Our customers move engine and gearbox pallets between assembly stations by forklift, which blocks their aisles and keeps a driver busy. We want a roller conveyor top AGV: a driverless vehicle with a powered roller lane that fetches one pallet and hands it to the next station.

1. Volume is 40 a year, at a production cost of 45,000 euros or less.
2. It carries one pallet of 1,000 kg, taken on or given off over either short end within 15 s. The pallet must stay aboard while travelling, and also if a sensor fails and it arrives at full conveyor speed.
3. The pallet exists: 1,560 mm long, on two runners 24 mm wide with inner faces 426 mm apart. A cross member at each end reaches down to 10 mm above the runners' underside. Stations carry the runners 476 ±2 mm above the floor.
4. Size is at most 2,250 x 1,250 x 600 mm high. Empty mass is at most 750 kg, for the sites' hoists.
5. It travels at 0.8 m/s or more in both directions. For docking it also moves sideways, at 0.2 m/s or more, and turns on the spot. Fully loaded, it stops within 0.75 m of detecting a person ahead.
6. It runs 6 hours between charges at an average draw of 600 W. Our 48 V chargers dock at the middle of one long side, with contacts 440 and 476 mm above the floor.
7. Floors are dry indoor concrete, uneven by up to 8 mm. Ground clearance is at least 25 mm.
8. It must suit ISO 3691-4.
9. A worn drive tyre is changed on site within an hour.
10. We are a general machinery builder: machining, turning up to 300 mm diameter, gear cutting, sheet work with a 1.25 m press brake, welding, printing and painting. Suppliers offer castings, forgings, extrusions, mouldings, plating and all usual drive and control parts.

The designer's answer:

**What a tonne on rollers does to the vehicle**

I estimate the vehicle at 650 kg, so 1,650 kg moves. Three cases size it:

- **Pallet crossing an end.** If the station bears nothing, 9.81 kN stands on the last roller, 914 mm from the middle.
- **Docking sideways,** with every wheel turned.
- **Pallet arriving unbraked** at 0.28 m/s with the conveyor still pulling.

**Carrying and driving kept apart**

| Choice | Option | At the brief's limits | Result |
|---|---|---|---|
| Running gear | Two fixed drive wheels | Cannot move sideways | Out |
| | Four sprung mecanum wheels | 5.4 kN on a corner sinks even a 500 N/mm spring 11 mm; stations allow 2 | Out |
| | Four rigid-mounted casters, two sprung steered wheels | Deck height doesn't depend on springs | Chosen |
| Lane drive | Motorised rollers | A few N·m each, so most of the ten need a motor and drive | Too dear |
| | One gearmotor and chains | One drive, 43 N·m | Chosen |
| Load stop | Rising pin | 2.4 kN on a 60 mm overhang in a 100 mm guide: about 0.8 kN of friction at 0.15 | Needs a larger actuator |
| | Swinging blade with a roller tip | 500 N on a 27.6 mm lever gives 13.8 N·m; friction under load is to be worked out | Chosen |

The casters stand at ±760 mm. In the crossing case, with their 45 mm trail pointing away from the station and 2,177 N of the vehicle's own weight on the four, each loaded one takes (9,810 x 1,719 + 2,177 x 805) / 1,520 / 2 = 6.1 kN, against a rating of 6.87 kN. The conveyor's peak pull adds 2,500 x 476 / 1,520 / 2 = 0.4 kN, which leaves 5% on an estimated mass: the vehicle must be weighed before release, or get stronger casters. If the floor leaves only two diagonal casters loaded, a centred pallet puts 6.0 kN on each.

**Grip that the payload doesn't supply**

Each drive unit hangs on a rocker, 190 mm from its pivot. Two die springs push up its tail at 85 mm: 2 x 81 N/mm x 23 mm x 85/190 = 1.67 kN. With the unit's own weight, I count on 2.1 kN at the wheel. At a friction of 0.6 both wheels hold 2.5 kN, or 1.5 m/s².

Cruising with 2% rolling drag and 0.5 m/s² takes 1.15 kN. The two 85 N·m wheel gearmotors give 1.7 kN on 200 mm wheels. The leg plate sees about 137 MPa level with the axle, where the gearbox bore and two screw holes leave 44 x 15 mm of S355, from 1,260 N of side grip and the offset wheel load.

Scrubbing the tyre round needs at most 0.6 x 2,100 N x 35 mm = 44 N·m. Sideways drive at peak torque can raise the wheel load to 4.5 kN, the need to 95 N·m and the leg's stress in proportion, to about 295 MPa, still below its yield of 355; fatigue at the screw holes must be calculated before release. The steering gearbox gives 23 N·m, and its 22-tooth pinion on a fixed 110-tooth ring makes that 115 N·m, of which I count on 100 after losses. For short peaks its 69 N·m gives three times that. One crossed roller bearing carries the turntable and leaves a bore for the cables.

**A lane that touches only the runners**

Ten rollers at 203.2 mm, 16 chain pitches, keep at least seven under the pallet once it is aboard. Each is a 30 mm tube with a flanged hub at both ends; its 72 mm treads lie under the runners. With the whole load on the last roller, the journal root sees 4,905 N x 41 mm on a 22 mm section, or 192 MPa, which quenched and tempered 42CrMo4 bears at rest. It reverses with every turn, so fatigue at the pressed root must be calculated before release.

Moving the pallet at 5% drag and 0.5 m/s² takes about 990 N, or 36 N·m at the tread. The gearmotor gives 43 N·m at 75 rpm, which is 0.28 m/s. Its chain drives two neighbouring rollers, and short loops pass the drive on. Each loop wraps seven teeth, where one long chain along the lane would only graze the sprockets.

The rails are aluminium bar, 180 x 25 mm. In steel the pair would add 87 kg and leave 13 kg below the mass limit.

**Stopping the pallet when the sensors don't**

Raised stops overlap the pallet's cross member by 39 mm. The arriving pallet brings 40 J, and peak torque adds 2.5 kN over 35 mm, or 88 J. A rigid blade that gives 5 mm would see at least 16 kN and yield. So the stop stands on a tilting cradle with two 82 J dampers. I take 7.1 kN as the peak, to be tested. The 20 mm blade then carries 7,100 x 88.5 / 2,933 = 214 MPa in S355, and the roller's hardened 12 mm stud about 314 MPa.

**Forty a year, without tooling**

Cast rockers and turntables would need patterns and still need their seats machined. The cost aim favours cut and welded plate.

| Pieces | Material | Process | What it asks of the shape |
|---|---|---|---|
| Deck plates | S355, 15 mm | Laser, weld | 13 mm holes for the rails' M10 screws take up welding errors |
| Frame plates | S235, 5 mm | Laser, weld | Flat; tapped where small parts are screwed on |
| Housing walls and tops, side skirts | DC01, 2 mm | Laser, roll, weld | Long edges welded, since the brake is 1.25 m |
| Rails | 6061-T6 | Saw, drill | Stock section |
| Roller tubes; hubs; journals | S355; C45; 42CrMo4 | Saw, bore; turn; turn | Pressed journals, so no long shaft to turn |
| Rocker, turntable, leg | S355 | Laser, weld, mill | 1 mm of stock on bearing seats |
| Ring gears | 42CrMo4 | Turn, hob | Teeth open at both ends |
| Stop blades | S355 | Plasma, mill, ream | Welded hub |
| Cable shoes, saddles | PETG | Print | Flat underside |

Gearmotors, bearings, casters, chains, dampers, battery, drives, scanners and controllers are bought.

**Seeing people, and feeding the wheels**

A scanner behind a slot in each end skirt looks out 108 mm above the floor, below the top of a 200 mm lying test piece. Two more in the groove round the body guard the flanks, leaning 6° down. Along the flanks the groove's floor lies 20 mm lower than at the ends, which need the height for their own scanners. So the scan leaves the side 193 mm high. Over the middle of a test piece that lies against the side it is 193 - 100 x tan 6° = 182 mm high, 18 mm below the top. With the floor as high as at the ends, it would leave at 213 mm and pass over a lying person within 125 mm of the side.

The 48 V, 100 Ah battery holds 4.8 kWh and sits between the deck plates. Power distribution sits in one housing and the controllers in the other; each also holds the wheel drives of one end. Steering turns only ±100°, so six unbroken leads per wheel rise through the slewing bearing into a flat loop under the deck. No slip ring is needed.

**Building and mending it**

The painted frame takes the conveyor motor, the drive units from below, then casters and stops. The roller lane is built on the bench and lowered on. Sensors, panels, skirts and housings follow, and the battery rises last on its tray. Housings unplug through their hatches; the one on the charger's side also needs its service panel and the chain guard unscrewed. The wheel's dished hub clears its gearbox before it meets the steering motor, so the wheel comes off with the drive unit left in place.

**Check against the brief**

- **Cost:** not costed; due before release. One lane motor, two traction drives and untooled plate serve it.
- **Payload:** not fully shown until the journals' fatigue and the casters' load are settled. In travel, braking at 1.5 m/s² puts 1.5 kN on stops meant for 7.1 kN, and the hubs' flanges hold the pallet sideways. In crossing an end the far casters may lift, but the vehicle doesn't tip over; the sum stands under the weak spots. That and the stop's impact are to be tested.
- **Handover:** 1,360 mm at 0.28 m/s and 430 mm at a 0.07 m/s creep take about 11 s plus ramps and 1.4 s for a stop's swing. To be tested against 15 s.
- **Station height:** treads stand at 476 mm; caster squash under load, and the last roller's sinking when the far casters lift, are to be tested.
- **Size:** met, 2,007 x 1,127 x 530 mm over the screw heads.
- **Mass:** 650 kg estimated, to be weighed.
- **Speed:** met, 1.0 m/s forward and back. Sideways is limited to 0.3 m/s, above the 0.2 asked; starting sideways or on the spot with a full load is to be tested.
- **Stopping:** with both wheels in 8 mm hollows, 0.37 m of braking plus 0.2 m for a 0.2 s response. To be tested.
- **Running time:** met with a new battery; 3.6 kWh of the 4.1 kWh above a 15% reserve. Below 88% of its capacity it falls short, so a replacement limit or a larger battery is to be settled.
- **Charger:** met, with contacts at 440 and 476 mm.
- **Floor:** clearance met, 30 mm, and the rockers follow ±9.9 mm; how far the four rigid-mounted casters let the deck rock is to be tested.
- **ISO 3691-4:** not met until the side skirts have pressure-sensitive edges; then to be assessed, with the far casters' lift and what the flank scanners see close to the side.
- **Tyre change:** to be tested against the hour, with the vehicle hoisted and a spare wheel, since tyres are pressed on.

**Weak spots still open**

- In the crossing case, with the casters trailing away from the station, the far ones lift unless the station bears about a fifth of the pallet, or a third while the conveyor speeds it up at 0.5 m/s². Whether the stations do is a question for the buyer. The vehicle still doesn't tip over: once the far drive wheel has sunk 9.9 mm, its rocker meets a stop and the whole weight holds the frame down. About the near casters' wheels, 715 mm from the middle, the pallet and the conveyor's peak pull turn it with 9.81 kN x 199 mm + 2.5 kN x 476 mm = 3.1 kN·m, and its own 6.38 kN hold it with 6.38 kN x 715 mm - 2.1 kN x 65 mm = 4.4 kN·m. On a level floor the far casters rise 11 mm at most and the last roller sinks 1.4 mm; both are to be tested, on an uneven floor too.
- Driving sideways unloads one wheel to 1.2 kN, or 730 N of grip.
- Swivelling loaded casters from rest may use 750 of the 945 N·m available for turning on the spot, an estimate to be tested. Their treads are hard and crowned for this.
- The flank scanners miss what lies below their plane, 193 mm high at the side and 150 mm at 0.4 m: an outstretched arm, for one. Hence the low sideways speed, which doesn't prevent a crushing. The side skirts need pressure-sensitive edges, which aren't in the model yet. Whether the scanners find the lying test piece all along the side is to be tested before release.
- Changing the battery needs a hoist.

design.py (build123d, millimetres) builds the pieces and their assembly, and ends with product, the parts list, where each made piece names the folder of its shop programs. Its other words: bodies: what moves as one, the first standing still; joins: how the copies of a body hold; joints: a tree, each at 0 in the pose drawn; stops: copies that meet at the end of a range; loops: pins that close a linkage; couples: gears, screws, belts and cables; rolls: how it runs on the floor; springs: their two ends; cables: drawn only; order: each copy with the way it comes from, and how far; show: about six seconds of the product at work; along: threaded on before the wire is fixed; carries: the load of its use; yearly: how many are made in a year; spec: the ratings, loads, sizes and flows of such a product; drives: what moves each axis; tools: tool points with their payload; tolerances: datums, sizes and fits that matter, by piece. Part 1 of 5:

FILE: design.py
"""Roller conveyor top AGV: a welded plate frame that stands on four casters and is moved by two sprung, steered drive wheels
with ten chain-driven rollers and two load stops between two sheet-steel housings.

x runs along the vehicle (front is +x), y across it (the far side is +y), z up from the floor.
The load is a line's own pallet, 1560 long. Its two runners ride on the hubs' treads between their flanges, and their noses taper 15 a side
to lead it in; its plate overhangs the housings' inner edges; at each end a cross member between the runners reaches down to
10 above the treads, so the raised stops overlap it by 39.
Most things stand twice, half a turn apart; they are drawn for the front and the far side.
"""

import math
from functools import cache

from build123d import *


# ---------------------------------------------------------------- standards
PITCH = {3: 0.5, 4: 0.7, 5: 0.8, 6: 1.0, 8: 1.25, 10: 1.5, 12: 1.75, 16: 2.0}  # ISO 261, coarse
CORE = {3: 2.5, 4: 3.3, 5: 4.2, 6: 5, 8: 6.8, 10: 8.5, 12: 10.2, 16: 14}  # tap drills
CLEAR = {3: 3.4, 4: 4.5, 5: 5.5, 6: 6.6, 8: 9, 10: 11}  # ISO 273, medium
LEAD_IN, SUNK_M10 = 0.5, 22.4  # the countersink takes the head of ISO 10642
PANEL_HOLE, PANEL_THREAD, PANEL_NOTCH_W, PANEL_NOTCH_R = 22.5, 22, 3.2, 13  # IEC 60947-5-1 panel devices, M22 x 1.5
CLINCH_HOLE, STANDOFF_HOLE = {4: 5.4, 5: 6.4, 6: 8.7}, 4.2  # self-clinching nuts and M3 standoff
WASHER_T, WASHER_M10_T = 1.6, 2  # ISO 7089: M6 and M8; M10
BEARING_BORE, BEARING_D, BEARING_W = 20, 47, 14  # 6204
CHAIN_PITCH, CHAIN_ROLLER, CHAIN_INSIDE, CHAIN_PLATE, CHAIN_HIGH = 12.7, 8.51, 7.75, 1.6, 11.8  # ISO 606 08B-1
CHAIN_PIN_L, CHAIN_JOINT = 17, 3.9  # over its pins, and what the joining link adds on one side
KEY, KEY_SEAT, KEY_TOP = 6, 3.5, 12.8  # DIN 6885 on a shaft of 20

# ---------------------------------------------------------------- sheet and plate
SKIN, BRACKET_T, LEDGE_T, WEB, GUSSET_T, CHEEK_T, PLATE = 2, 3, 4, 5, 8, 12, 15

# ---------------------------------------------------------------- body
X_END, Y_SIDE, HEIGHT, CORNER_R = 1000, 560, 525, 60
GROUND_GAP, SKIRT_TOP, HOUSING_LOW = 30, 206, 254
FLANK_DROP = 20  # side skirts and the groove's floor lie lower along the flanks, for the corner scanners; the end scanners need the height at the ends
LEDGE_W, HOUSING_LEDGE_W = 20, 25
SKIRT_JOINT, SKIRT_GAP = 395, 2  # side skirts meet end skirts here
SKIRT_HIGH, SKIRT_LOW, SKIRT_SCREW_X, SKIRT_PAIR = 178, 78, 575, 39  # the side's upper brackets stand clear of the casters' arches
END_SCREW_Y, END_SKIRT_LOW = 300, 70
# The welded frame strays by 3: its brackets are drilled afterwards through one jig, and each skirt screw has a shim that is peeled or doubled to fit
SKIRT_SHIM, SKIRT_SHIM_D, SKIRT_HOLE, SKIRT_SLOT = 3, 20, 7, 13
HOUSING_IN, HOUSING_TAB = 358, 295
NICHE, NICHE_FLOOR = 64, 438
LAMP_X, LAMP_Y, LAMP_D, LAMP_H = 966, 526, 48, 72
HATCH_X, HATCH_Y, HATCH_L, HATCH_W, HATCH_RIM = 800, 489, 256, 122, 10
BUTTON_X, BUTTON_Z, CUP_D, CUP_DEPTH, CUP_T = 877, 436, 76, 30, 1.5
POCKET_X, POCKET_Z, POCKET_L, POCKET_H, POCKET_DEPTH = 555, 340, 115, 90, 20
CONTROL_DX, CONTROL_DZ = 23, 20
RECESS_L, RECESS_DEPTH = 480, 50
RECESS_FLOOR = 350
SERVICE_L, SERVICE_H, SERVICE_Z, SERVICE_RIM, WINDOW_L, WINDOW_H = 464, 156, 440, 10, 410, 116  # the recess's back unscrews
ISOLATOR_D, ISOLATOR_L, ISOLATOR_HOLES, INLET_DROP = 60, 40, 56, 58  # the socket for a hand charger lies under it
CHARGER_L, CHARGER_H, CHARGER_Z, RECESS_SIDE = 200, 80, 458, 170
SENSOR_PITCH, SENSOR_Y, SENSOR_SIZE = 370, 390, 40
TOP_HOLE_FAR, TOP_HOLE_NEAR = (788, 381), (-643, 406)
FOOT_W, FOOT_SCREW_X, FOOT_SCREW_Y = 100, (810, 855), 490

# ---------------------------------------------------------------- frame
FRAME_X, FRAME_Y, FRAME_LOW = 900, 460, 40
DECK_TOP, BAY_X, DECK_Y = 320, 390, 292
DECK_LOW, DECK_END = DECK_TOP - PLATE, X_END - SKIN
BELLY_TOP = FRAME_LOW + WEB
EAR_Y, INNER_EAR, OUTER_EAR = 520, (BAY_X, 435), (690, 890)
LIFT_X, LIFT_THREAD = 760, 16  # lifting eyes under the hatches
BAY_TOP = DECK_TOP - 2  # the rails bear on the deck plates alone
DECK_SLOTS = ((494, 90, 296), (715, 116, 340))  # x, width, length
DECK_WINDOW_X, DECK_WINDOW_W, DECK_WINDOWS = 936, 60, ((80, 210), (-70, 20), (-210, -110))
DECK_HOLES = [(x, y) for x in (549, 614) for y in (200, 250)]
RIB_X, RIB_DEPTH = (-360, -105), 30
ARCH_W, ARCH_TOP = 236, 158
CABLE_WAY = (140, 70, 20)  # length, width and corner of the openings that cables pass
BAY_WAY, BULKHEAD_WAY = (-238, 150), (-392, 190)
DUCT_L, DUCT_W, DUCT_LOW = 500, 62, 250
STANDOFF_W, STANDOFF_H = 116, 32  # skirt bracket
LINER_L, LINER_TOP, LINER_FLOOR, LINER_T, LINER_SCREWS, LINER_SCREW_Z = 896, 272, 200, 1.5, (-380, 0, 380), 262
COVER_SCREW_Y = (-240, 240)

# ---------------------------------------------------------------- conveyor
ROLLERS, ROLLER_Z = 10, 440
ROLLER_PITCH = 16 * CHAIN_PITCH
ROLLER_X = [(k - (ROLLERS - 1) / 2) * ROLLER_PITCH for k in range(ROLLERS)]
RAIL_L, RAIL_H, RAIL_T, RAIL_IN, RAIL_BORE = 1990, 180, 25, 260, 50
RAIL_SHIM, RAIL_HOLE = 1, 13  # shims and wide holes take up what the frame strays in welding
RAIL_OUT, RAIL_LOW = RAIL_IN + RAIL_T, DECK_TOP + RAIL_SHIM
RAIL_TOP = RAIL_LOW + RAIL_H
RAIL_Y = RAIL_IN + RAIL_T / 2
RAIL_TOP_HOLES = [k * ROLLER_PITCH for k in range(-4, 5)]
RAIL_FACE_HOLES = [(590, 438), (612, 400)]  # x, z
RAIL_SCREW_X = (450, 860, 965)
ROD_D, ROD_X, ROD_Z = 20, (-978, -ROLLER_PITCH, ROLLER_PITCH, 978), 435
TUBE_D, TUBE_END = 30, 250
TUBE_WALL, SPIGOT_D, SPIGOT_L, SPIGOT_FILLET = 6, 22, 65, 1  # a tube with two journals for one shaft
SPIGOT_PRESSED, SPIGOT_BAND = SPIGOT_D + 0.04, (-0.005, 0.008)  # s6 in the tube's H7: the fit carries the roller's torque
HUB_FACE, HUB_L, TREAD_D = 257, 95, 72
HUB_SCREW_Z, HUB_SCREW_L = 58, 16  # two set screws hold each hub
HUB_OUTSIDE = [(41, 0), (42, 1), (42, 15), (TREAD_D / 2, 19), (TREAD_D / 2, 44), (TREAD_D / 2 - 1, 45), (31, 45), (31, 70), (30, 71), (27, 71), (27, 85), (18, HUB_L)]
HUB_INSIDE = [(TUBE_D / 2 + 1.05, HUB_L), (TUBE_D / 2 + 0.05, HUB_L - 1), (TUBE_D / 2 + 0.05, 1), (TUBE_D / 2 + 1.05, 0)]
COLLAR_D, BEARING_Y = 28, 284
FLANGE_D, FLANGE_T, FLANGE_PCD, BOSS_D, BOSS_H = 98, 6, 80, 60, 16
TEETH, SPROCKET_D, SPROCKET_HUB, SPROCKET_L, TOOTH_Z, TOOTH_W, SHIM_T = 14, 62, 40, 23, 16, 7.2, 2  # the long hub faces the rail
SPROCKET_R = CHAIN_PITCH / 2 / math.sin(math.pi / TEETH)
SPROCKET_Y = [BEARING_Y + BEARING_W + SHIM_T + k * SPROCKET_L for k in range(3)]
CAP_T, KEY_L = 4, 45
# The motor's chain runs round two neighbouring rollers in the outer row; loops of 46 links pass the drive on from them
DRIVEN_ROLLERS, MOTOR_STRAND = (5, 6), 17 * CHAIN_PITCH
MOTOR_X = sum(ROLLER_X[k] for k in DRIVEN_ROLLERS) / 2
MOTOR_Z = ROLLER_Z - math.sqrt(MOTOR_STRAND ** 2 - (ROLLER_PITCH / 2) ** 2)
MOTOR_FACE, MOTOR_SCREWS, MOTOR_FOOT, MOTOR_GUSSET_X = 372, 38, 72, 60
MOTOR_PLATE_T, MOTOR_BEND, MOTOR_BRACKET_H, CHAIN_TAKE_UP = 8, 12, 130, 12
MOTOR_SEAT = MOTOR_FACE - MOTOR_PLATE_T
MOTOR_FEET = [(x, y) for x in (-45, 45) for y in (-62, -38)]  # from the bracket's face
MOTOR_CLAMPS = [(x, z) for x in (-40, 40) for z in (95, 155)]  # under the motor, behind the side plate's opening
GUARD_LOW, GUARD_SCREWS = ROLLER_Z + FLANGE_D / 2, [(k * 470, HOUSING_IN - LEDGE_W / 2) for k in range(-2, 3)]

# ---------------------------------------------------------------- load stops, about the deck's top under the pivot
STOP_X, STOP_Y, STOP_PIVOT = 815, 115, 95
BLADE_W, BLADE_T, BLADE_L, BLADE_TIP, BLADE_SWING = 44, 20, 76, 95, 80
TAIL_W, TAIL_L, CRANK, CRANK_ANGLE = 20, 36, 39, 45
CRANK_Y, CRANK_Z = CRANK * math.cos(math.radians(CRANK_ANGLE)), STOP_PIVOT + CRANK * math.sin(math.radians(CRANK_ANGLE))
ACTUATOR_L, ACTUATOR_STROKE, ACTUATOR_PLUG = 185, 50, (-20, -33, -40)
STOP_REAR = CRANK_Y + ACTUATOR_L
STOP_HUB_D, STOP_HUB_L, STOP_BUSH_D, STOP_BUSH_L, STOP_PIN_D, CLEVIS_PIN_D = 28, 51, 18, 20, 16, 8
CHEEK_IN, LUG_IN, CLEVIS_T = 26, 7, 8
STOP_ROLLER_D, STOP_ROLLER_H, STUD_D, STUD_PITCH, STUD_PLAIN, STUD_L = 30, 15, 12, 1.5, 12, 25  # cam follower KR 30
STOP_ROLLER_Z = STOP_PIVOT + BLADE_TIP
# The conveyor creeps at 0.07 m/s for the last 430 and halts the pallet 10 before the stop; one that runs on at that speed bears on it with 2.4 kN.
DAMPER_X, DAMPER_Y, DAMPER_D, DAMPER_H, DAMPER_FOOT, DAMPER_PRELOAD = -75, 26, 40, 35, 4, 1
CRADLE_PIVOT, CRADLE_TILT, CRADLE_HEEL, CRADLE_BLOCK_W = 14, 11, 40, 30
CRADLE_FOOT_W, CRADLE_FOOT_T, CRADLE_HOLES = 70, 12, (48, 29)
CRADLE_LOW = DAMPER_H - DAMPER_PRELOAD
CRADLE_TOP = CRADLE_LOW + CHEEK_T
SWITCH_SPOTS = [(TAIL_L * math.sin(a), STOP_PIVOT - TAIL_L * math.cos(a)) for a in (0, math.radians(BLADE_SWING))]

# ---------------------------------------------------------------- running gear, about the floor under the steering axis
AXLE_X, WHEEL_D, WHEEL_W, RIM_D = 650, 200, 70, 160
AXLE_Z = WHEEL_D / 2
WHEEL_WEB, WHEEL_SEAT, WHEEL_PILOT, WHEEL_PCD = 15, 30, 40, 63  # the gearbox's output flange
LEG_Y, LEG_W, LEG_LOW, LEG_BORE, LEG_PCD = 40, 160, 35, 100, 128
LEG_ANGLES = (0, 45, 135, 180, 225, 315)
TABLE_LOW, TABLE_R, TABLE_BORE, EAR_R, EAR_ANGLE = 210, 108, 70, 52, 24
FACING, ROCKER_SEAT_R = 1, 114  # the slewing bearing's seats are milled flat after welding
TABLE_T = PLATE - FACING
TABLE_TOP = TABLE_LOW + TABLE_T
TABLE_SLOT, TABLE_SLOT_Y = 30, (-112, 88)
SHOE_Y, SHOE_LOW, SHOE_FLOOR, SHOE_WALL, SHOE_SCREW_X = (-74, 57), 204, 3, 2, 45
SLEW_ID, SLEW_OD, SLEW_W, SLEW_INNER_PCD, SLEW_OUTER_PCD, SLEW_SINK = 80, 165, 22, 97, 148, 5.4  # RU124G, ten M5 in each ring
SLEW_HUB_T = 5
SLEW_LOW = TABLE_TOP + SLEW_HUB_T
MODULE, RING_TEETH, PINION_TEETH, RING_W, RING_WEB, BACKLASH, RING_PILOT = 2, 110, 22, 20, 6, 0.1, 120
GEAR_CENTRES = MODULE * (RING_TEETH + PINION_TEETH) / 2
PINION_SPOT = (GEAR_CENTRES * math.sin(math.radians(EAR_ANGLE)), -GEAR_CENTRES * math.cos(math.radians(EAR_ANGLE)))
ENCODER_SPOT = (-PINION_SPOT[0], PINION_SPOT[1])
PINION_L, PINION_HUB_D, PINION_HUB_L = 29, 36, 11
STEER_FLANGE, STEER_FLANGE_T, STEER_PILOT, STEER_PCD = 76, 8, 50, 88  # gearmotor and encoder come out downward with their pinions on
STEER_SHAFT, ENCODER_SHAFT = 20, 10
STEER_RANGE, POST_D, POST_R, POST_L = 100, 30, 140, 46
POST_ANGLE = EAR_ANGLE + STEER_RANGE + 3 + math.degrees(math.asin((EAR_R + POST_D / 2) / POST_R))
POST_SPOTS = [(s * POST_R * math.sin(math.radians(POST_ANGLE)), -POST_R * math.cos(math.radians(POST_ANGLE))) for s in (-1, 1)]
RING_TOP = SLEW_LOW + SLEW_W + RING_WEB
ROCKER_LOW = RING_TOP - FACING
ROCKER_TOP = ROCKER_LOW + PLATE
# Each wheel's six leads rise through the slewing bearing, are tied side by side on a saddle, and lie in a flat loop 700 long under the deck,
# whose other end is tied to a shelf on the bulkhead; at the ends of the steering range they bend no tighter than R60
SADDLE_LOW, SADDLE_R, SADDLE_FOOT, SADDLE_W, SADDLE_Y, SADDLE_BEND, SADDLE_CHEEK = SLEW_LOW + SLEW_W, 53, 8, 56, (-43, -21), 14, 4
LOOP_Z, LOOP_W, LOOP_TURN, SHELF_Y, SHELF_L, SHELF_W = 279, 229, -225, (-40, 200), 52, 40
HOOD_R, HOOD_BACK, HOOD_DROP, HOOD_SCREWS = 170, 125, 41, [(-110, 90), (-40, -88), (40, -88), (110, 90)]  # gear guard
PIVOT_Y, PIVOT_Z, PIVOT_D, ROCKER_SWING = 190, 232, 20, 3
EYE_OUT, EYE_T, EYE_W, EYE_LOW, BUSH_D, BUSH_FLANGE, LUG_T = 130, 30, 70, 206, 25, 3, 25
LUG_IN_X = EYE_OUT + BUSH_FLANGE + 0.5
LUG_SCREW_Y, LIMIT_X, LIMIT_ARM, LIMIT_HEAD = 22, -20, 85, 7.5
LIMIT_TOP = PIVOT_Z + (DECK_LOW - PIVOT_Z - (LIMIT_ARM + 8) * math.sin(math.radians(ROCKER_SWING))) / math.cos(math.radians(ROCKER_SWING))
CASTER_X, CASTER_Y, CASTER_H, CASTER_D, CASTER_W, CASTER_TRAIL = 760, 380, 200, 150, 50, 45
CASTER_CROWN = 4  # a hard, crowned tread swivels lightly under load, so the vehicle can start sideways or turn on the spot
CASTER_PLATE, CASTER_HOLES, CASTER_PLATE_T, CASTER_POST = (159, 114), (130, 84), 8, 70
# The four casters carry the deck rigidly, so its height holds while a pallet passes over. Two die springs under each rocker's tail, 1860 N each,
ROCKER_TAIL, SPRING_X, SPRING_D, SPRING_BORE, SPRING_FREE, SPRING_L = (95, 305), 65, 40, 20, 102, 79
SPRING_ROD_D, SPRING_ROD_HOLE, SPRING_SEAT_D, SPRING_LOW = 18, 24, 42, ROCKER_LOW - SPRING_L

# ---------------------------------------------------------------- electrics
BATTERY_L, BATTERY_W, BATTERY_H = 740, 350, 255
BATTERY_SCREWS, TRAY_SCREWS = [[(x, s * y) for x in (-300, 0, 300) for s in (-1, 1)] for y in (150, 225)]
PANEL_X, PANEL_Y, PANEL_W, PANEL_SCREWS = 430, 446, 160, (412, 55)
PANEL_TOP = DECK_TOP + SKIN
UNIT_DEPTH, UNIT_FOOT, UNIT_FOOT_T, UNIT_SCREW_Y, STRIP_H = 100, 124, 3, 56, 8
UNITS = {  # width, height, and its places (side, x) on the far (0) and the near (1) panel
    "Traction drive": (64, 95, [(0, 338), (1, 338)]),
    "Servo drive": (40, 80, [(0, 278), (1, 278), (0, -5)]),
    "Terminal block": (50, 40, [(0, 55), (1, 55)]),
    "Distribution block": (50, 50, [(0, -65)]),
    "Converter": (90, 50, [(0, -150)]),
    "Contactor": (56, 66, [(0, -235), (0, -300)]),
    "Precharge unit": (40, 40, [(0, -365)]),
    "Vehicle controller": (150, 55, [(1, -70)]),
    "Safety controller": (90, 80, [(1, -220)]),
    "Brake relay": (20, 40, [(0, 382), (1, 382)]),
}
FUSE_BOX_SPOT, FUSE_BOX_W, FUSE_BOX_H = (-260, 370), 140, 35  # beside the battery's terminals, behind the side plate's opening
CONNECTOR_X, CONNECTOR_W, CONNECTOR_H, CONNECTOR_SCREW_Y, PLUG_H = 718, 36, 30, 25, 40  # under each hatch
BOARD_X, BOARD_L, BOARD_W, BOARD_T, BOARD_HOLES, BOARD_Z = 172, 140, 110, 1.6, (130, 100), DECK_TOP + 10
BOARD_PLUGS = {  # middle of each socket on the board
    "actuator": (62, 30), "raised": (62, 7), "lowered": (62, -11), "link": (62, -31), "guide": (36, -47),
    "supply": (-62, 34), "control": (-62, -16), "rear lamp": (-44, 47), "front lamp": (44, 47)}
SCANNER_X, SCANNER_Y, SCANNER_LOW, SCANNER_SCREWS = X_END - CORNER_R, Y_SIDE - CORNER_R, 121, 25
SCANNER_BODY, SCANNER_PLUG = 54, (-14, -52, 30)
SCANNER_CABLE_Y, SCANNER_CABLE_Z, FLOOR_CABLE_Z, UNDER_DECK = 400, 161, 189, 288
SCANNER_BRACKET_Y, SCANNER_BRACKET_Z = (385, 430), 100
# The corner scanners lean outward with their brackets. Their plane leaves the groove 193 high, under the 200 of the lying test piece
# of ISO 3691-4, and falls from there: 150 high at 405 beside the flank, and 100 at 885
SCANNER_LEAN, SCANNER_WAIST = 6, Pos(0, SCANNER_Y, SCANNER_LOW + SCANNER_BODY)
LEAN = SCANNER_WAIST * Rot(X=-SCANNER_LEAN) * SCANNER_WAIST.inverse()
# A scanner hangs head down behind each end skirt and scans 108 above the floor, for the lying test piece of ISO 3691-4
END_SCANNER_X, END_SCANNER_TOP, END_BRACKET_Y, END_BRACKET_Z = 955, 186, 40, 123
SCAN_Z, SCAN_SLOT, END_SCANNER_CABLE_Y = END_SCANNER_TOP - SCANNER_BODY - 24, (740, 36), -90
FLOOR_SENSOR_X, FLOOR_SENSOR_TOP, FLOOR_BRACKET_Z, FLOOR_SCREWS, READER_Y = 945, 62, 95, 30, 160
FLOOR_PLUG = (0, FLOOR_SCREWS + 28, 10)
LINK_X, LINK_Y, LINK_W, LINK_H = 972, 50, 44, 30
CELL_L, CELL_H, CELL_T, CELL_HOLES, CELL_LEAD = 32, 21, 12, 25.4, (16, -5, 6)
ARRIVAL_CELL, GAP_CELL, GAP_CELL_TILT, CELL_BRACKET_Y, CELL_BRACKET_H = (27, 62), (943, -167, 285), 20, (-205, -185), 28
GROMMET_HOLE, STOP_DROP_X, LOWERED_CABLE_Y, ARRIVAL_CABLE_Y, GAP_CABLE_Y = 12, 925, 92, 5, -150
GROMMETS = [(SCANNER_CABLE_Y, SCANNER_CABLE_Z), *[(y, UNDER_DECK) for y in (STOP_Y, LOWERED_CABLE_Y, LINK_Y, ARRIVAL_CABLE_Y, GAP_CABLE_Y)],
            *[(y + FLOOR_PLUG[1], FLOOR_CABLE_Z) for y in (0, READER_Y)], (END_SCANNER_CABLE_Y, END_SCANNER_TOP - SCANNER_PLUG[2])]
GLAND_D, GLAND_PITCH, GLAND_SPOT = 12, 1.5, (872, STOP_Y - STOP_REAR - ACTUATOR_PLUG[1])  # M12 x 1.5 of EN 60423

UP, DOWN = Vector(0, 0, 1), Vector(0, 0, -1)
FRONT, REAR, FAR, NEAR = Vector(1, 0, 0), Vector(-1, 0, 0), Vector(0, 1, 0), Vector(0, -1, 0)
STANDING, HANGING = (Align.CENTER, Align.CENTER, Align.MIN), (Align.CENTER, Align.CENTER, Align.MAX)


# ================================================================ features that many pieces share
def on(face, *points):
    """Places at these points, on a face that looks the given way."""
    return [Location(Plane(p, z_dir=face)) for p in points]


def polar(radius, angles):
    return [(radius * math.cos(math.radians(a)), radius * math.sin(math.radians(a))) for a in angles]


def corners(length, width):
    return [(x * length / 2, y * width / 2) for x in (-1, 1) for y in (-1, 1)]


def holes(places, d, depth):
    with Locations(*places):
        Cylinder(d / 2, depth, align=HANGING, mode=Mode.SUBTRACT)


def reamed(places, d, depth, lead_in=LEAD_IN):
    """Holes with a lead-in."""
    holes(places, d, depth)
    with Locations(*places):
        Cone(d / 2, d / 2 + lead_in, lead_in, align=HANGING, mode=Mode.SUBTRACT)


def drilled(places, d, depth):
    """Blind holes that end in the drill's point."""
    holes(places, d, depth)
    with Locations(*[p * Pos(Z=-depth) for p in places]):
        Cone(0, d / 2, 0.3 * d, align=HANGING, mode=Mode.SUBTRACT)


def blind_threads(places, d, depth):
    """Tapped holes, drilled three pitches deeper."""
    holes(places, d, depth)
    drilled(places, CORE[d], depth + 3 * PITCH[d])


def block(x, y, z, mode=Mode.ADD):
    """A box between two values on each axis."""
    with Locations((min(x), min(y), min(z))):
        Box(abs(x[1] - x[0]), abs(y[1] - y[0]), abs(z[1] - z[0]), align=Align.MIN, mode=mode)


def boss(point, way, d, length):
    with Locations(*on(way, point)):
        Cylinder(d / 2, length, align=STANDING)


def folded(plane, points, t, radius=None):
    """The section of a bent sheet, from the corners of its middle line; the inside radius is one thickness unless given."""
    with BuildSketch(plane) as section:
        with BuildLine():
            FilletPolyline(*points, radius=(radius or t) + t / 2)
        trace(line_width=t)
    return section.sketch.clean()


def lathe_section(points):
    with BuildSketch(Plane.XZ) as section:
        Polygon(*points, align=None)
    return section.sketch


def gear_section(teeth, z):
    """Involute teeth of 20 degrees, the first on +x."""
    pitch_r, pressure = MODULE * teeth / 2, math.radians(20)
    base, tip, root = pitch_r * math.cos(pressure), pitch_r + MODULE, pitch_r - 1.25 * MODULE
    start = max(base, root)

    def flank(r, side, k=0):
        roll = math.acos(min(base / r, 1))
        half = (math.pi * MODULE / 2 - BACKLASH) / (2 * pitch_r) + math.tan(pressure) - pressure - math.tan(roll) + roll
        return polar(r, [k * 360 / teeth + side * math.degrees(half)])[0]

    with BuildLine() as tooth:
        for side in (-1, 1):
            ThreePointArc(*[flank(r, side) for r in (start, (start + tip) / 2, tip)])
            if root < start:
                Line(flank(root, side), flank(start, side))
        RadiusArc(flank(tip, -1), flank(tip, 1), -tip)
        RadiusArc(flank(root, 1), flank(root, -1, 1), -root)
    rim = Wire([edge.rotate(Axis.Z, k * 360 / teeth) for k in range(teeth) for edge in tooth.edges()])
    return Pos(Z=z) * Face(rim)


def unit_screws(width):
    return corners(width - 16, 2 * UNIT_SCREW_Y) if width > 60 else [(0, -UNIT_SCREW_Y), (0, UNIT_SCREW_Y)]


# ================================================================ frame: one weldment of laser-cut plates
FUSE_BOX_SCREWS = [(FUSE_BOX_SPOT[0] + u, FUSE_BOX_SPOT[1] + v) for u, v in unit_screws(FUSE_BOX_W)]
CONNECTOR_SCREWS = [(0, -CONNECTOR_SCREW_Y), (0, CONNECTOR_SCREW_Y)]
DAMPER_SPOTS = [(DAMPER_X, -DAMPER_Y), (DAMPER_X, DAMPER_Y)]
LUG_SCREWS = [(x, PIVOT_Y + y) for x, y in corners(2 * LUG_IN_X + LUG_T, 2 * LUG_SCREW_Y)]
SPRING_SPOTS = [(s * SPRING_X, PIVOT_Y + LIMIT_ARM) for s in (-1, 1)]
CELL_SCREWS = [(s * CELL_HOLES / 2, 0) for s in (-1, 1)]


def make_belly_plate():
    with BuildPart() as p:
        with BuildSketch():
            Rectangle(2 * (BAY_X + WEB), 2 * (FRAME_Y - WEB))
            RectangleRounded(BATTERY_L + 16, BATTERY_W + 50, 10, mode=Mode.SUBTRACT)  # the battery comes up through here
            with Locations(*TRAY_SCREWS, *[(MOTOR_X + x, MOTOR_SEAT + y) for x, y in MOTOR_FEET]):
                Circle(CLINCH_HOLE[6] / 2, mode=Mode.SUBTRACT)
        extrude(amount=WEB)
        holes(on(UP, *[(x, y, WEB) for x, y in FUSE_BOX_SCREWS]), 4, WEB)
    return p.part


def make_bay_wall():
    with BuildPart() as p:
        with BuildSketch(Plane.XZ):
            with Locations((0, (BELLY_TOP + BAY_TOP) / 2)):
                Rectangle(2 * BAY_X, BAY_TOP - BELLY_TOP)
            with Locations(BAY_WAY):
                RectangleRounded(*CABLE_WAY, mode=Mode.SUBTRACT)
        extrude(amount=WEB)
    return p.part


def make_bay_rib():
    with BuildPart() as p:
        Box(PLATE, RIB_DEPTH, BAY_TOP - BELLY_TOP, align=STANDING)
    return p.part


def make_bulkhead():
    with BuildPart() as p:
        with BuildSketch(Plane.YZ):
            with Locations((0, (BELLY_TOP + DECK_LOW) / 2)):
                Rectangle(2 * (FRAME_Y - WEB), DECK_LOW - BELLY_TOP)
            with Locations(BULKHEAD_WAY):
                RectangleRounded(*CABLE_WAY, rotation=90, mode=Mode.SUBTRACT)
        extrude(amount=WEB)
    return p.part


def make_cable_duct():  # carries the cables that cross under the deck
    with BuildPart() as p:
        extrude(folded(Plane.XZ, [(0, SKIN / 2), (DUCT_W - SKIN / 2, SKIN / 2), (DUCT_W - SKIN / 2, 22)], SKIN), DUCT_L / 2, both=True)
        holes(on(UP, *[(DUCT_W - 26, y, SKIN) for y in (-200, 0, 200)]), 6, SKIN)  # for cable ties
    return p.part


def make_loop_shelf():  # holds the fixed end of a wheel's cable loop
    half = (SHELF_W - SKIN) / 2
    with BuildPart() as p:
        extrude(folded(Plane.YZ, [(-half, -10), (-half, -SKIN / 2), (half, -SKIN / 2), (half, -10)], SKIN), SHELF_L)
        holes(on(UP, *[(k * SHELF_L / 4, 0, 0) for k in (1, 2, 3)]), 6, SKIN)  # for cable ties
    return p.part


def make_side_plate():
    with BuildPart() as p:
        with BuildSketch(Plane.XZ):
            with Locations((0, (FRAME_LOW + DECK_LOW) / 2)):
                Rectangle(2 * FRAME_X, DECK_LOW - FRAME_LOW)
            with Locations((-CASTER_X, 0), (CASTER_X, 0)):
                RectangleRounded(ARCH_W, 2 * ARCH_TOP, 40, mode=Mode.SUBTRACT)  # the casters swing through these
            with Locations((-225, 130), (225, 130)):
                RectangleRounded(270, 120, 25, mode=Mode.SUBTRACT)  # service openings behind the skirt, for the battery's fuses and the motor chain's tension
        extrude(amount=WEB)
        holes(on(FAR, *[(s * FRAME_X / 2 + x, 0, LINER_SCREW_Z - FLANK_DROP) for s in (-1, 1) for x in LINER_SCREWS]), 5, WEB)
    return p.part


def make_end_plate():
    with BuildPart() as p:
        with BuildSketch(Plane.YZ):
            with Locations((0, (FRAME_LOW + DECK_LOW) / 2)):
                Rectangle(2 * (FRAME_Y - WEB), DECK_LOW - FRAME_LOW)
            with Locations(*GROMMETS):
                Circle(GROMMET_HOLE / 2, mode=Mode.SUBTRACT)
        extrude(amount=-WEB)
        holes(on(FRONT, *[(0, y, LINER_SCREW_Z) for y in LINER_SCREWS]), 5, WEB)
        holes([LEAN * place for place in on(FRONT, *[(0, y, SCANNER_BRACKET_Z) for y in SCANNER_BRACKET_Y])], 5, WEB)
        holes(on(FRONT, *[(0, y, UNDER_DECK) for y in CELL_BRACKET_Y]), 5, WEB)
        holes(on(FRONT, *[(0, s * END_BRACKET_Y, END_BRACKET_Z) for s in (-1, 1)]), 5, WEB)
        holes(on(FRONT, *[(0, y + s * FLOOR_SCREWS, FLOOR_BRACKET_Z) for y in (0, READER_Y) for s in (-1, 1)]), 5, WEB)
    return p.part


def make_deck_plate():
    with BuildPart() as p:
        with BuildSketch():
            with Locations(((BAY_X + DECK_END) / 2, 0)):
                Rectangle(DECK_END - BAY_X, 2 * DECK_Y)
            for x0, x1 in (INNER_EAR, OUTER_EAR):
                with Locations(((x0 + x1) / 2, 0)):
                    RectangleRounded(x1 - x0, 2 * EAR_Y, 10)
            for x, width, length in DECK_SLOTS:
                with Locations((x, 0)):
                    SlotOverall(length, width, rotation=90, mode=Mode.SUBTRACT)
            for y0, y1 in DECK_WINDOWS:
                with Locations((DECK_WINDOW_X, (y0 + y1) / 2)):
                    RectangleRounded(DECK_WINDOW_W, y1 - y0, 18, mode=Mode.SUBTRACT)
        extrude(amount=PLATE)
        holes(on(UP, *[(x, s * RAIL_Y, PLATE) for x in RAIL_SCREW_X for s in (-1, 1)]), RAIL_HOLE, PLATE)
        holes(on(UP, *[(x, y, PLATE) for x, y in DECK_HOLES]), CLEAR[8], PLATE)
        holes(on(UP, *[(x, s * FOOT_SCREW_Y, PLATE) for x in FOOT_SCREW_X for s in (-1, 1)]), 8, PLATE)
        holes(on(UP, *[(LIFT_X, s * HATCH_Y, PLATE) for s in (-1, 1)]), LIFT_THREAD, PLATE)
        holes(on(UP, *[(CONNECTOR_X, s * HATCH_Y + v, PLATE) for s in (-1, 1) for _, v in CONNECTOR_SCREWS]), 5, PLATE)
        holes(on(UP, *[(STOP_X - x, STOP_Y - y, PLATE) for x, y in DAMPER_SPOTS]), 8, PLATE)
        holes(on(UP, *[(STOP_X + x, STOP_Y + y, PLATE) for x, y in corners(*CRADLE_HOLES)]), 10, PLATE)
        holes(on(UP, *[(AXLE_X + x, y, PLATE) for x, y in LUG_SCREWS]), 10, PLATE)
        reamed(on(UP, *[(AXLE_X + x, y, PLATE) for x, y in SPRING_SPOTS]), CLEAR[10], PLATE, (SUNK_M10 - CLEAR[10]) / 2)  # countersunk, under the rail
        holes(on(UP, *[(PANEL_SCREWS[0], s * PANEL_Y + t * PANEL_SCREWS[1], PLATE) for s in (-1, 1) for t in (-1, 1)]), 6, PLATE)
        holes(on(UP, *[(LINK_X + dx, LINK_Y, PLATE) for dx in (-14, 14)]), 5, PLATE)
        holes(on(UP, (*GLAND_SPOT, PLATE)), GLAND_D, PLATE)
        blind_threads(on(FRONT, *[(DECK_END, y, PLATE / 2) for y in COVER_SCREW_Y]), 5, 10)
    return p.part


def make_pivot_lug():  # finished on the bench; it finds its line on the rocker's pin and is then screwed up to the deck
    with BuildPart() as p:
        block((-LUG_T / 2, LUG_T / 2), (-EYE_W / 2, EYE_W / 2), (EYE_LOW - PIVOT_Z, DECK_LOW - PIVOT_Z))
        reamed(on(FRONT, (LUG_T / 2, 0, 0)), PIVOT_D, LUG_T)
        holes(on(DOWN, (0, 0, EYE_LOW - PIVOT_Z)), 8, PIVOT_Z - EYE_LOW)
        holes(on(UP, *[(0, s * LUG_SCREW_Y, DECK_LOW - PIVOT_Z) for s in (-1, 1)]), CLEAR[10], DECK_LOW - EYE_LOW)
    return p.part


def make_frame_caster_post():  # the four pads lie on the fixture's plane while their posts are welded
    with BuildPart() as p:
        with BuildSketch():
            RectangleRounded(CASTER_POST, CASTER_POST, 2 * WEB)
            RectangleRounded(CASTER_POST - 2 * WEB, CASTER_POST - 2 * WEB, WEB, mode=Mode.SUBTRACT)
        extrude(amount=DECK_LOW - CASTER_H - PLATE)
    return p.part


def make_caster_pad():
    with BuildPart() as p:
        with BuildSketch():
            RectangleRounded(*CASTER_PLATE, 10)
            Circle(20, mode=Mode.SUBTRACT)  # vents the post
        extrude(amount=PLATE)
        holes(on(UP, *[(x, y, PLATE) for x, y in corners(*CASTER_HOLES)]), 10, PLATE)
    return p.part


def make_skirt_bracket():
    reach, half = Y_SIDE - SKIN - SKIRT_SHIM - FRAME_Y, (STANDOFF_W - BRACKET_T) / 2
    with BuildPart() as p:
        line = [(-half, 0), (-half, reach - BRACKET_T / 2), (half, reach - BRACKET_T / 2), (half, 0)]
        extrude(folded(Plane.XY, line, BRACKET_T), STANDOFF_H / 2, both=True)
        holes(on(FAR, *[(x, reach, 0) for x in (-SKIRT_PAIR, 0, SKIRT_PAIR)]), CLINCH_HOLE[6], BRACKET_T)
    return p.part


# ================================================================ skirt and groove
def side_section(z, leg):
    """A long side with its two round corners, whose legs end at y = leg."""
    x, y = X_END - SKIN / 2, Y_SIDE - SKIN / 2
    return folded(Plane.XY.offset(z), [(-x, leg), (-x, y), (x, y), (x, leg)], SKIN, CORNER_R - SKIN)


SKIRT_SCREWS = [*[(x, SKIRT_HIGH - FLANK_DROP) for x in (-SKIRT_SCREW_X, 0, SKIRT_SCREW_X)], (-SKIRT_PAIR, SKIRT_LOW), (SKIRT_PAIR, SKIRT_LOW)]
END_SKIRT_SCREWS = [(s * y, z) for s in (-1, 1) for y, z in ((END_SCREW_Y, SKIRT_HIGH), (SKIRT_JOINT - SKIRT_PAIR, END_SKIRT_LOW))]


def make_side_skirt():
    with BuildPart() as p:
        extrude(side_section(GROUND_GAP + LEDGE_T, SKIRT_JOINT), SKIRT_TOP - FLANK_DROP - 2 * LEDGE_T - GROUND_GAP, dir=UP)
        holes(on(FAR, *[(x, Y_SIDE, z) for x, z in SKIRT_SCREWS]), SKIRT_HOLE, SKIN)
        with BuildSketch(Plane.YZ):
            with Locations((SKIRT_JOINT + SKIRT_PAIR, END_SKIRT_LOW)):
                SlotOverall(SKIRT_SLOT, SKIRT_HOLE)
        extrude(amount=X_END, both=True, mode=Mode.SUBTRACT)
    return p.part


def make_skirt_ledge():  # welded on and ground flush, since the brake is too short to fold it
    with BuildPart() as p:
        with BuildSketch():
            RectangleRounded(2 * X_END, 2 * Y_SIDE, CORNER_R)
            RectangleRounded(2 * (X_END - LEDGE_W), 2 * (Y_SIDE - LEDGE_W), CORNER_R - LEDGE_W, mode=Mode.SUBTRACT)
            with Locations((LEDGE_W - X_END, SKIRT_JOINT)):  # the corner without a scanner is closed
                Rectangle(X_END - LEDGE_W - FRAME_X - 4, Y_SIDE - LEDGE_W - SKIRT_JOINT, align=Align.MIN)
            with Locations((0, SKIRT_JOINT)):
                Rectangle(2 * X_END, Y_SIDE, align=(Align.CENTER, Align.MIN), mode=Mode.INTERSECT)
        extrude(amount=LEDGE_T)
    return p.part


def make_end_skirt():
    with BuildPart() as p:
        low, top = GROUND_GAP + SKIN / 2, SKIRT_TOP - SKIN / 2
        line = [(-LEDGE_W, low), (-SKIN / 2, low), (-SKIN / 2, top), (-LEDGE_W, top)]
        extrude(folded(Plane.XZ, line, SKIN), SKIRT_JOINT - SKIRT_GAP, both=True)
        holes(on(FRONT, *[(0, y, z) for y, z in END_SKIRT_SCREWS]), SKIRT_HOLE, SKIN)
        with BuildSketch(Plane.YZ):
            with Locations((0, SCAN_Z)):
                RectangleRounded(*SCAN_SLOT, 8)  # the end scanner looks out here, over the vehicle's whole width
        extrude(amount=-SKIN, mode=Mode.SUBTRACT)
    return p.part


def make_groove_liner():
    with BuildPart() as p:
        floor = LINER_FLOOR + LINER_T / 2
        line = [(LINER_T / 2, LINER_TOP), (LINER_T / 2, floor), (Y_SIDE - FRAME_Y - LEDGE_W + 5, floor)]
        extrude(folded(Plane.YZ, line, LINER_T), LINER_L / 2, both=True)
        holes(on(FAR, *[(x, LINER_T, LINER_SCREW_Z) for x in LINER_SCREWS]), CLEAR[6], LINER_T)
    return p.part


def make_end_cover():
    with BuildPart() as p:
        line = [(-SKIN / 2, DECK_TOP), (-SKIN / 2, HOUSING_LOW + SKIN / 2), (-LEDGE_W, HOUSING_LOW + SKIN / 2)]
        extrude(folded(Plane.XZ, line, SKIN), HOUSING_TAB - SKIRT_GAP, both=True)
        holes(on(FRONT, *[(0, y, DECK_TOP - PLATE / 2) for y in COVER_SCREW_Y]), CLEAR[5], SKIN)
        with BuildSketch(Plane.YZ):
            with Locations((LINK_Y, DECK_LOW - LINK_H / 2)):
                RectangleRounded(36, 22, 4)  # the optical link looks out here
        extrude(amount=-SKIN, mode=Mode.SUBTRACT)
    return p.part


# ================================================================ housings: welded along their edges and ground flush
def cut_niches(z):
    for s in (-1, 1):
        block((s * (X_END - NICHE), s * (X_END + 1)), (Y_SIDE - NICHE, Y_SIDE + 1), (z, HEIGHT), Mode.SUBTRACT)


def housing_wall(x, z):
    """The outer wall, with an opening between these values of x and z."""
    with BuildPart() as p:
        extrude(side_section(HOUSING_LOW, HOUSING_TAB), HEIGHT - SKIN - HOUSING_LOW, dir=UP)
        cut_niches(NICHE_FLOOR)
        holes(on(FAR, (-BUTTON_X, Y_SIDE, BUTTON_Z), (BUTTON_X, Y_SIDE, BUTTON_Z)), CUP_D, SKIN)
        block(x, (Y_SIDE - SKIN, Y_SIDE), z, Mode.SUBTRACT)
    return p.part


def make_near_wall():
    return housing_wall((POCKET_X - POCKET_L / 2, POCKET_X + POCKET_L / 2), (POCKET_Z - POCKET_H / 2, POCKET_Z + POCKET_H / 2))


def make_far_wall():
    return housing_wall((-RECESS_L / 2, RECESS_L / 2), (RECESS_FLOOR, HEIGHT))


HATCH_SCREWS = corners(HATCH_L - 2 * HATCH_RIM, HATCH_W - 2 * HATCH_RIM)
SENSOR_X = (-SENSOR_PITCH, 0, SENSOR_PITCH)


def housing_top(far):
    with BuildPart() as p:
        block((-X_END, X_END), (HOUSING_IN, Y_SIDE), (0, SKIN))
        cut_niches(0)
        with BuildSketch():
            with Locations((-HATCH_X, HATCH_Y), (HATCH_X, HATCH_Y)):
                RectangleRounded(HATCH_L - 5 * HATCH_RIM, HATCH_W - 4 * HATCH_RIM, HATCH_RIM)
                with Locations(*HATCH_SCREWS):
                    Circle(CLINCH_HOLE[5] / 2)
            with Locations(TOP_HOLE_FAR if far else TOP_HOLE_NEAR):
                Circle(3.5)
        extrude(amount=SKIN, mode=Mode.SUBTRACT)
        if far:
            block((-RECESS_L / 2, RECESS_L / 2), (Y_SIDE - RECESS_DEPTH, Y_SIDE), (0, SKIN), Mode.SUBTRACT)
            holes(on(UP, *[(x, SENSOR_Y, SKIN) for x in SENSOR_X]), PANEL_HOLE, SKIN)
    return p.part


def make_near_top():
    return housing_top(far=False)


def make_far_top():
    return housing_top(far=True)


def make_inner_wall():
    with BuildPart() as p:
        with BuildSketch(Plane.XZ):
            with Locations((0, (DECK_TOP + HEIGHT - SKIN) / 2)):
                Rectangle(2 * (X_END - SKIN), HEIGHT - SKIN - DECK_TOP)
        extrude(amount=-SKIN)
    return p.part


def make_housing_ledge():
    with BuildPart() as p:
        Box(2 * (X_END - CORNER_R), HOUSING_LEDGE_W, WEB, align=(Align.CENTER, Align.MAX, Align.MIN))
    return p.part


def make_guard_ledge():
    with BuildPart() as p:
        block((10 - X_END, X_END - 10), (HOUSING_IN - LEDGE_W, HOUSING_IN), (-WEB, 0))
        holes(on(UP, *[(x, y, 0) for x, y in GUARD_SCREWS]), 5, WEB)
    return p.part


def make_housing_foot():
    half = (FOOT_W - BRACKET_T) / 2
    with BuildPart() as p:
        line = [(-half, 25), (-half, BRACKET_T / 2), (half, BRACKET_T / 2), (half, 25)]
        extrude(folded(Plane.XZ, line, BRACKET_T), (Y_SIDE - HOUSING_IN) / 2 - SKIN, both=True)
        span = FOOT_SCREW_X[1] - FOOT_SCREW_X[0]
        holes(on(UP, *[(s * span / 2, FOOT_SCREW_Y - (Y_SIDE + HOUSING_IN) / 2, BRACKET_T) for s in (-1, 1)]), CLEAR[10], BRACKET_T)
    return p.part


def make_lamp_niche():
    with BuildPart() as p:
        line = [(-SKIN / 2, NICHE - SKIN), (-SKIN / 2, -SKIN / 2), (NICHE - SKIN, -SKIN / 2)]
        extrude(folded(Plane.XY, line, SKIN), HEIGHT - SKIN - NICHE_FLOOR, dir=UP)
    return p.part


def make_lamp_shelf():
    with BuildPart() as p:
        with BuildSketch() as outline:
            with Locations((-3 * SKIN, -3 * SKIN)):
                Rectangle(NICHE + 2 * SKIN, NICHE + 2 * SKIN, align=Align.MIN)
            fillet(outline.vertices().sort_by(Axis((0, 0, 0), (1, 1, 0)))[-1], CORNER_R - SKIN)
            with Locations((LAMP_X - X_END + NICHE, LAMP_Y - Y_SIDE + NICHE)):
                Circle(PANEL_HOLE / 2, mode=Mode.SUBTRACT)
        extrude(amount=-SKIN)
    return p.part


CUP_R, CUP_RADIUS = CUP_D / 2 - CUP_T, 4


def make_button_cup():
    with BuildPart() as p:
        line = [(PANEL_HOLE / 2, -CUP_T / 2), (CUP_R + CUP_T / 2, -CUP_T / 2), (CUP_R + CUP_T / 2, CUP_DEPTH)]
        revolve(folded(Plane.XZ, line, CUP_T, CUP_RADIUS), Axis.Z)
    return p.part


CONTROL_SPOTS = corners(2 * CONTROL_DX, 2 * CONTROL_DZ)
CHARGER_SCREWS = corners(CHARGER_L - 20, CHARGER_H - 20)
ISOLATOR_SCREWS = [(RECESS_SIDE + u, v) for u, v in corners(ISOLATOR_HOLES, ISOLATOR_HOLES)]
SERVICE_SCREWS = [(k * (SERVICE_L / 2 - SERVICE_RIM), SERVICE_Z - CHARGER_Z + s * (SERVICE_H / 2 - SERVICE_RIM)) for k in (-1, 0, 1) for s in (-1, 1)]


def make_control_pocket():
    x, y, rim = (POCKET_L + SKIN) / 2, (POCKET_H + SKIN) / 2, POCKET_DEPTH - SKIN
    with BuildPart() as p:
        extrude(folded(Plane.XZ, [(-x, rim), (-x, -SKIN / 2), (x, -SKIN / 2), (x, rim)], SKIN), POCKET_H / 2 - SKIN, both=True)
        extrude(folded(Plane.YZ, [(-y, rim), (-y, -SKIN / 2), (y, -SKIN / 2), (y, rim)], SKIN), POCKET_L / 2 - SKIN, both=True)
        holes(on(UP, *[(u, v, 0) for u, v in CONTROL_SPOTS]), PANEL_HOLE, SKIN)
        for u, v in CONTROL_SPOTS:  # notches keep the devices from turning
            block((u - PANEL_NOTCH_W / 2, u + PANEL_NOTCH_W / 2), (v, v + PANEL_NOTCH_R), (-SKIN, 0), Mode.SUBTRACT)
    return p.part

def make_charging_recess():
    x, rim, top = (RECESS_L + SKIN) / 2, RECESS_DEPTH - SKIN, HEIGHT - SKIN
    with BuildPart() as p:
        sides = [(-x, rim), (-x, -SKIN / 2), (x, -SKIN / 2), (x, rim)]
        extrude(folded(Plane.XY.offset(RECESS_FLOOR + SKIN), sides, SKIN), top - RECESS_FLOOR - SKIN, dir=UP)
        floor = [(-SKIN / 2, top), (-SKIN / 2, RECESS_FLOOR - SKIN / 2), (rim, RECESS_FLOOR - SKIN / 2)]
        extrude(folded(Plane.YZ, floor, SKIN), RECESS_L / 2 - SKIN, both=True)
        with BuildSketch(Plane.XZ):  # the way to the fuses, the terminals and the leads of the service panel
            with Locations((0, SERVICE_Z)):
                RectangleRounded(WINDOW_L, WINDOW_H, 8)
            with Locations(*[(u, CHARGER_Z + v) for u, v in SERVICE_SCREWS]):
                Circle(CLINCH_HOLE[5] / 2)
        extrude(amount=SKIN, mode=Mode.SUBTRACT)
    return p.part


def make_service_panel():  # carries the isolator, the charging block and socket, and the radio
    with BuildPart() as p:
        with BuildSketch():
            with Locations((0, SERVICE_Z - CHARGER_Z)):
                RectangleRounded(SERVICE_L, SERVICE_H, 4)
        extrude(amount=-SKIN)
        holes(on(UP, (-RECESS_SIDE, 0, 0), (0, 0, 0), (RECESS_SIDE, -INLET_DROP, 0)), PANEL_HOLE, SKIN)
        holes(on(UP, (RECESS_SIDE, 0, 0)), ISOLATOR_D + 1, SKIN)
        holes(on(UP, *[(u, v, 0) for u, v in CHARGER_SCREWS + ISOLATOR_SCREWS]), CLINCH_HOLE[5], SKIN)
        holes(on(UP, *[(u, v, 0) for u, v in SERVICE_SCREWS]), CLEAR[5], SKIN)
    return p.part


def make_hatch():
    with BuildPart() as p:
        with BuildSketch():
            RectangleRounded(HATCH_L, HATCH_W, 3)
            with Locations(*HATCH_SCREWS):
                Circle(CLEAR[5] / 2, mode=Mode.SUBTRACT)
        extrude(amount=SKIN)
    return p.part


# ================================================================ conveyor
FLANGE_SCREWS = polar(FLANGE_PCD / 2, (90, 210, 330))


def make_rail():
    with BuildPart() as p:
        block((-RAIL_L / 2, RAIL_L / 2), (0, RAIL_T), (0, RAIL_H))
        axis_z = ROLLER_Z - RAIL_LOW
        holes(on(FAR, *[(x, RAIL_T, axis_z) for x in ROLLER_X]), RAIL_BORE, RAIL_T)
        blind_threads(on(FAR, *[(x + u, RAIL_T, axis_z + v) for x in ROLLER_X for u, v in FLANGE_SCREWS]), 6, 12)
        holes(on(FAR, *[(x, RAIL_T, ROD_Z - RAIL_LOW) for x in ROD_X]), CLEAR[10], RAIL_T)
        blind_threads(on(NEAR, *[(x, 0, z - RAIL_LOW) for x, z in RAIL_FACE_HOLES]), 6, 12)  # thread and depth
        blind_threads(on(UP, *[(x, RAIL_T / 2, RAIL_H) for x in RAIL_TOP_HOLES]), 8, 16)
        blind_threads(on(DOWN, *[(s * x, RAIL_T / 2, 0) for x in RAIL_SCREW_X for s in (-1, 1)]), 10, 26)
    return p.part


def make_cross_rod():
    with BuildPart() as p:
        Cylinder(ROD_D / 2, 2 * RAIL_IN)
        blind_threads(on(UP, (0, 0, RAIL_IN)) + on(DOWN, (0, 0, -RAIL_IN)), 10, 20)
    return p.part


def make_roller_tube():
    with BuildPart() as p:
        Cylinder(TUBE_D / 2, 2 * TUBE_END)
        Cylinder(TUBE_D / 2 - TUBE_WALL, 2 * TUBE_END, mode=Mode.SUBTRACT)
        ends = on(UP, (0, 0, TUBE_END)) + on(DOWN, (0, 0, -TUBE_END))
        reamed(ends, SPIGOT_D, SPIGOT_L + 5, SPIGOT_FILLET)
        drilled(ends, SPIGOT_D - 0.5, SPIGOT_L + 5)
    return p.part


HUB_SCREWS = [on(way, way * (TUBE_D / 2 + HUB_SCREW_L) + UP * HUB_SCREW_Z)[0] for way in (FRONT, FAR)]


def make_roller_hub():  # slid inward on its tube, it lets one roller be tilted out through the rail's bore
    with BuildPart() as p:
        revolve(lathe_section(HUB_OUTSIDE + HUB_INSIDE), Axis.Z)
        holes(HUB_SCREWS, 8, HUB_SCREW_L + 2)
    return p.part


def journal_outline(sprockets):
    """From the end of the pressed spigot to the outer end, with z = 0 at the tube's end; the end cap clamps what is on it."""
    seat, slip, spigot, collar = BEARING_BORE / 2 + 0.005, BEARING_BORE / 2 - 0.01, SPIGOT_PRESSED / 2, COLLAR_D / 2  # k5 for the bearing, g6 for sprockets
    shoulder = BEARING_Y - TUBE_END
    end = (SPROCKET_Y[sprockets] if sprockets else BEARING_Y + BEARING_W) - TUBE_END - 0.5
    tip = [(seat, shoulder + BEARING_W), (slip, shoulder + BEARING_W + 1), (slip, end - 1)] if sprockets else [(seat, end - 1)]
    return [(spigot - 0.5, -SPIGOT_L), (spigot, 2 - SPIGOT_L), (spigot, 0), (collar - 0.5, 0), (collar, 0.5), (collar, shoulder - 0.5),
            (collar - 0.5, shoulder), (seat, shoulder), *tip, (BEARING_BORE / 2 - 1, end)]


def journal(sprockets):
    outline = journal_outline(sprockets)
    end = outline[-1][1]
    with BuildPart() as p:
        revolve(lathe_section([(0, -SPIGOT_L), *outline, (0, end)]), Axis.Z)
        fillet(p.edges().filter_by(GeomType.CIRCLE).filter_by_position(Axis.Z, -0.1, 0.1).sort_by(SortBy.RADIUS)[0], SPIGOT_FILLET)
        blind_threads(on(UP, (0, 0, end)), 8, 16)
        if sprockets:
            with BuildSketch(Plane.XZ.offset(KEY_SEAT - BEARING_BORE / 2)):  # the keyway runs out at the end, where the cap shuts it
                with Locations((0, end)):
                    SlotOverall(2 * KEY_L, KEY, rotation=90)
            extrude(amount=-KEY, mode=Mode.SUBTRACT)
    return p.part


def make_idle_journal():
    return journal(0)


def make_chain_journal():
    return journal(2)


SEAT_D, SEAT_Z = BEARING_D + 0.02, BEARING_Y + BEARING_W - RAIL_OUT + 0.5  # H7, so the housing slips over the bearing; the roller floats 1 between the lips
HOUSING_OUTSIDE = [(RAIL_BORE / 2 - 0.55, -4), (RAIL_BORE / 2 - 0.05, -3.5), (RAIL_BORE / 2 - 0.05, 0), (FLANGE_D / 2 - 0.5, 0), (FLANGE_D / 2, 0.5),
                   (FLANGE_D / 2, FLANGE_T - 1), (FLANGE_D / 2 - 1, FLANGE_T), (BOSS_D / 2, FLANGE_T), (BOSS_D / 2, BOSS_H - 1), (BOSS_D / 2 - 1, BOSS_H)]
HOUSING_INSIDE = [(21, BOSS_H), (21, SEAT_Z), (SEAT_D / 2, SEAT_Z), (SEAT_D / 2, -3.6), (SEAT_D / 2 + 0.4, -4)]
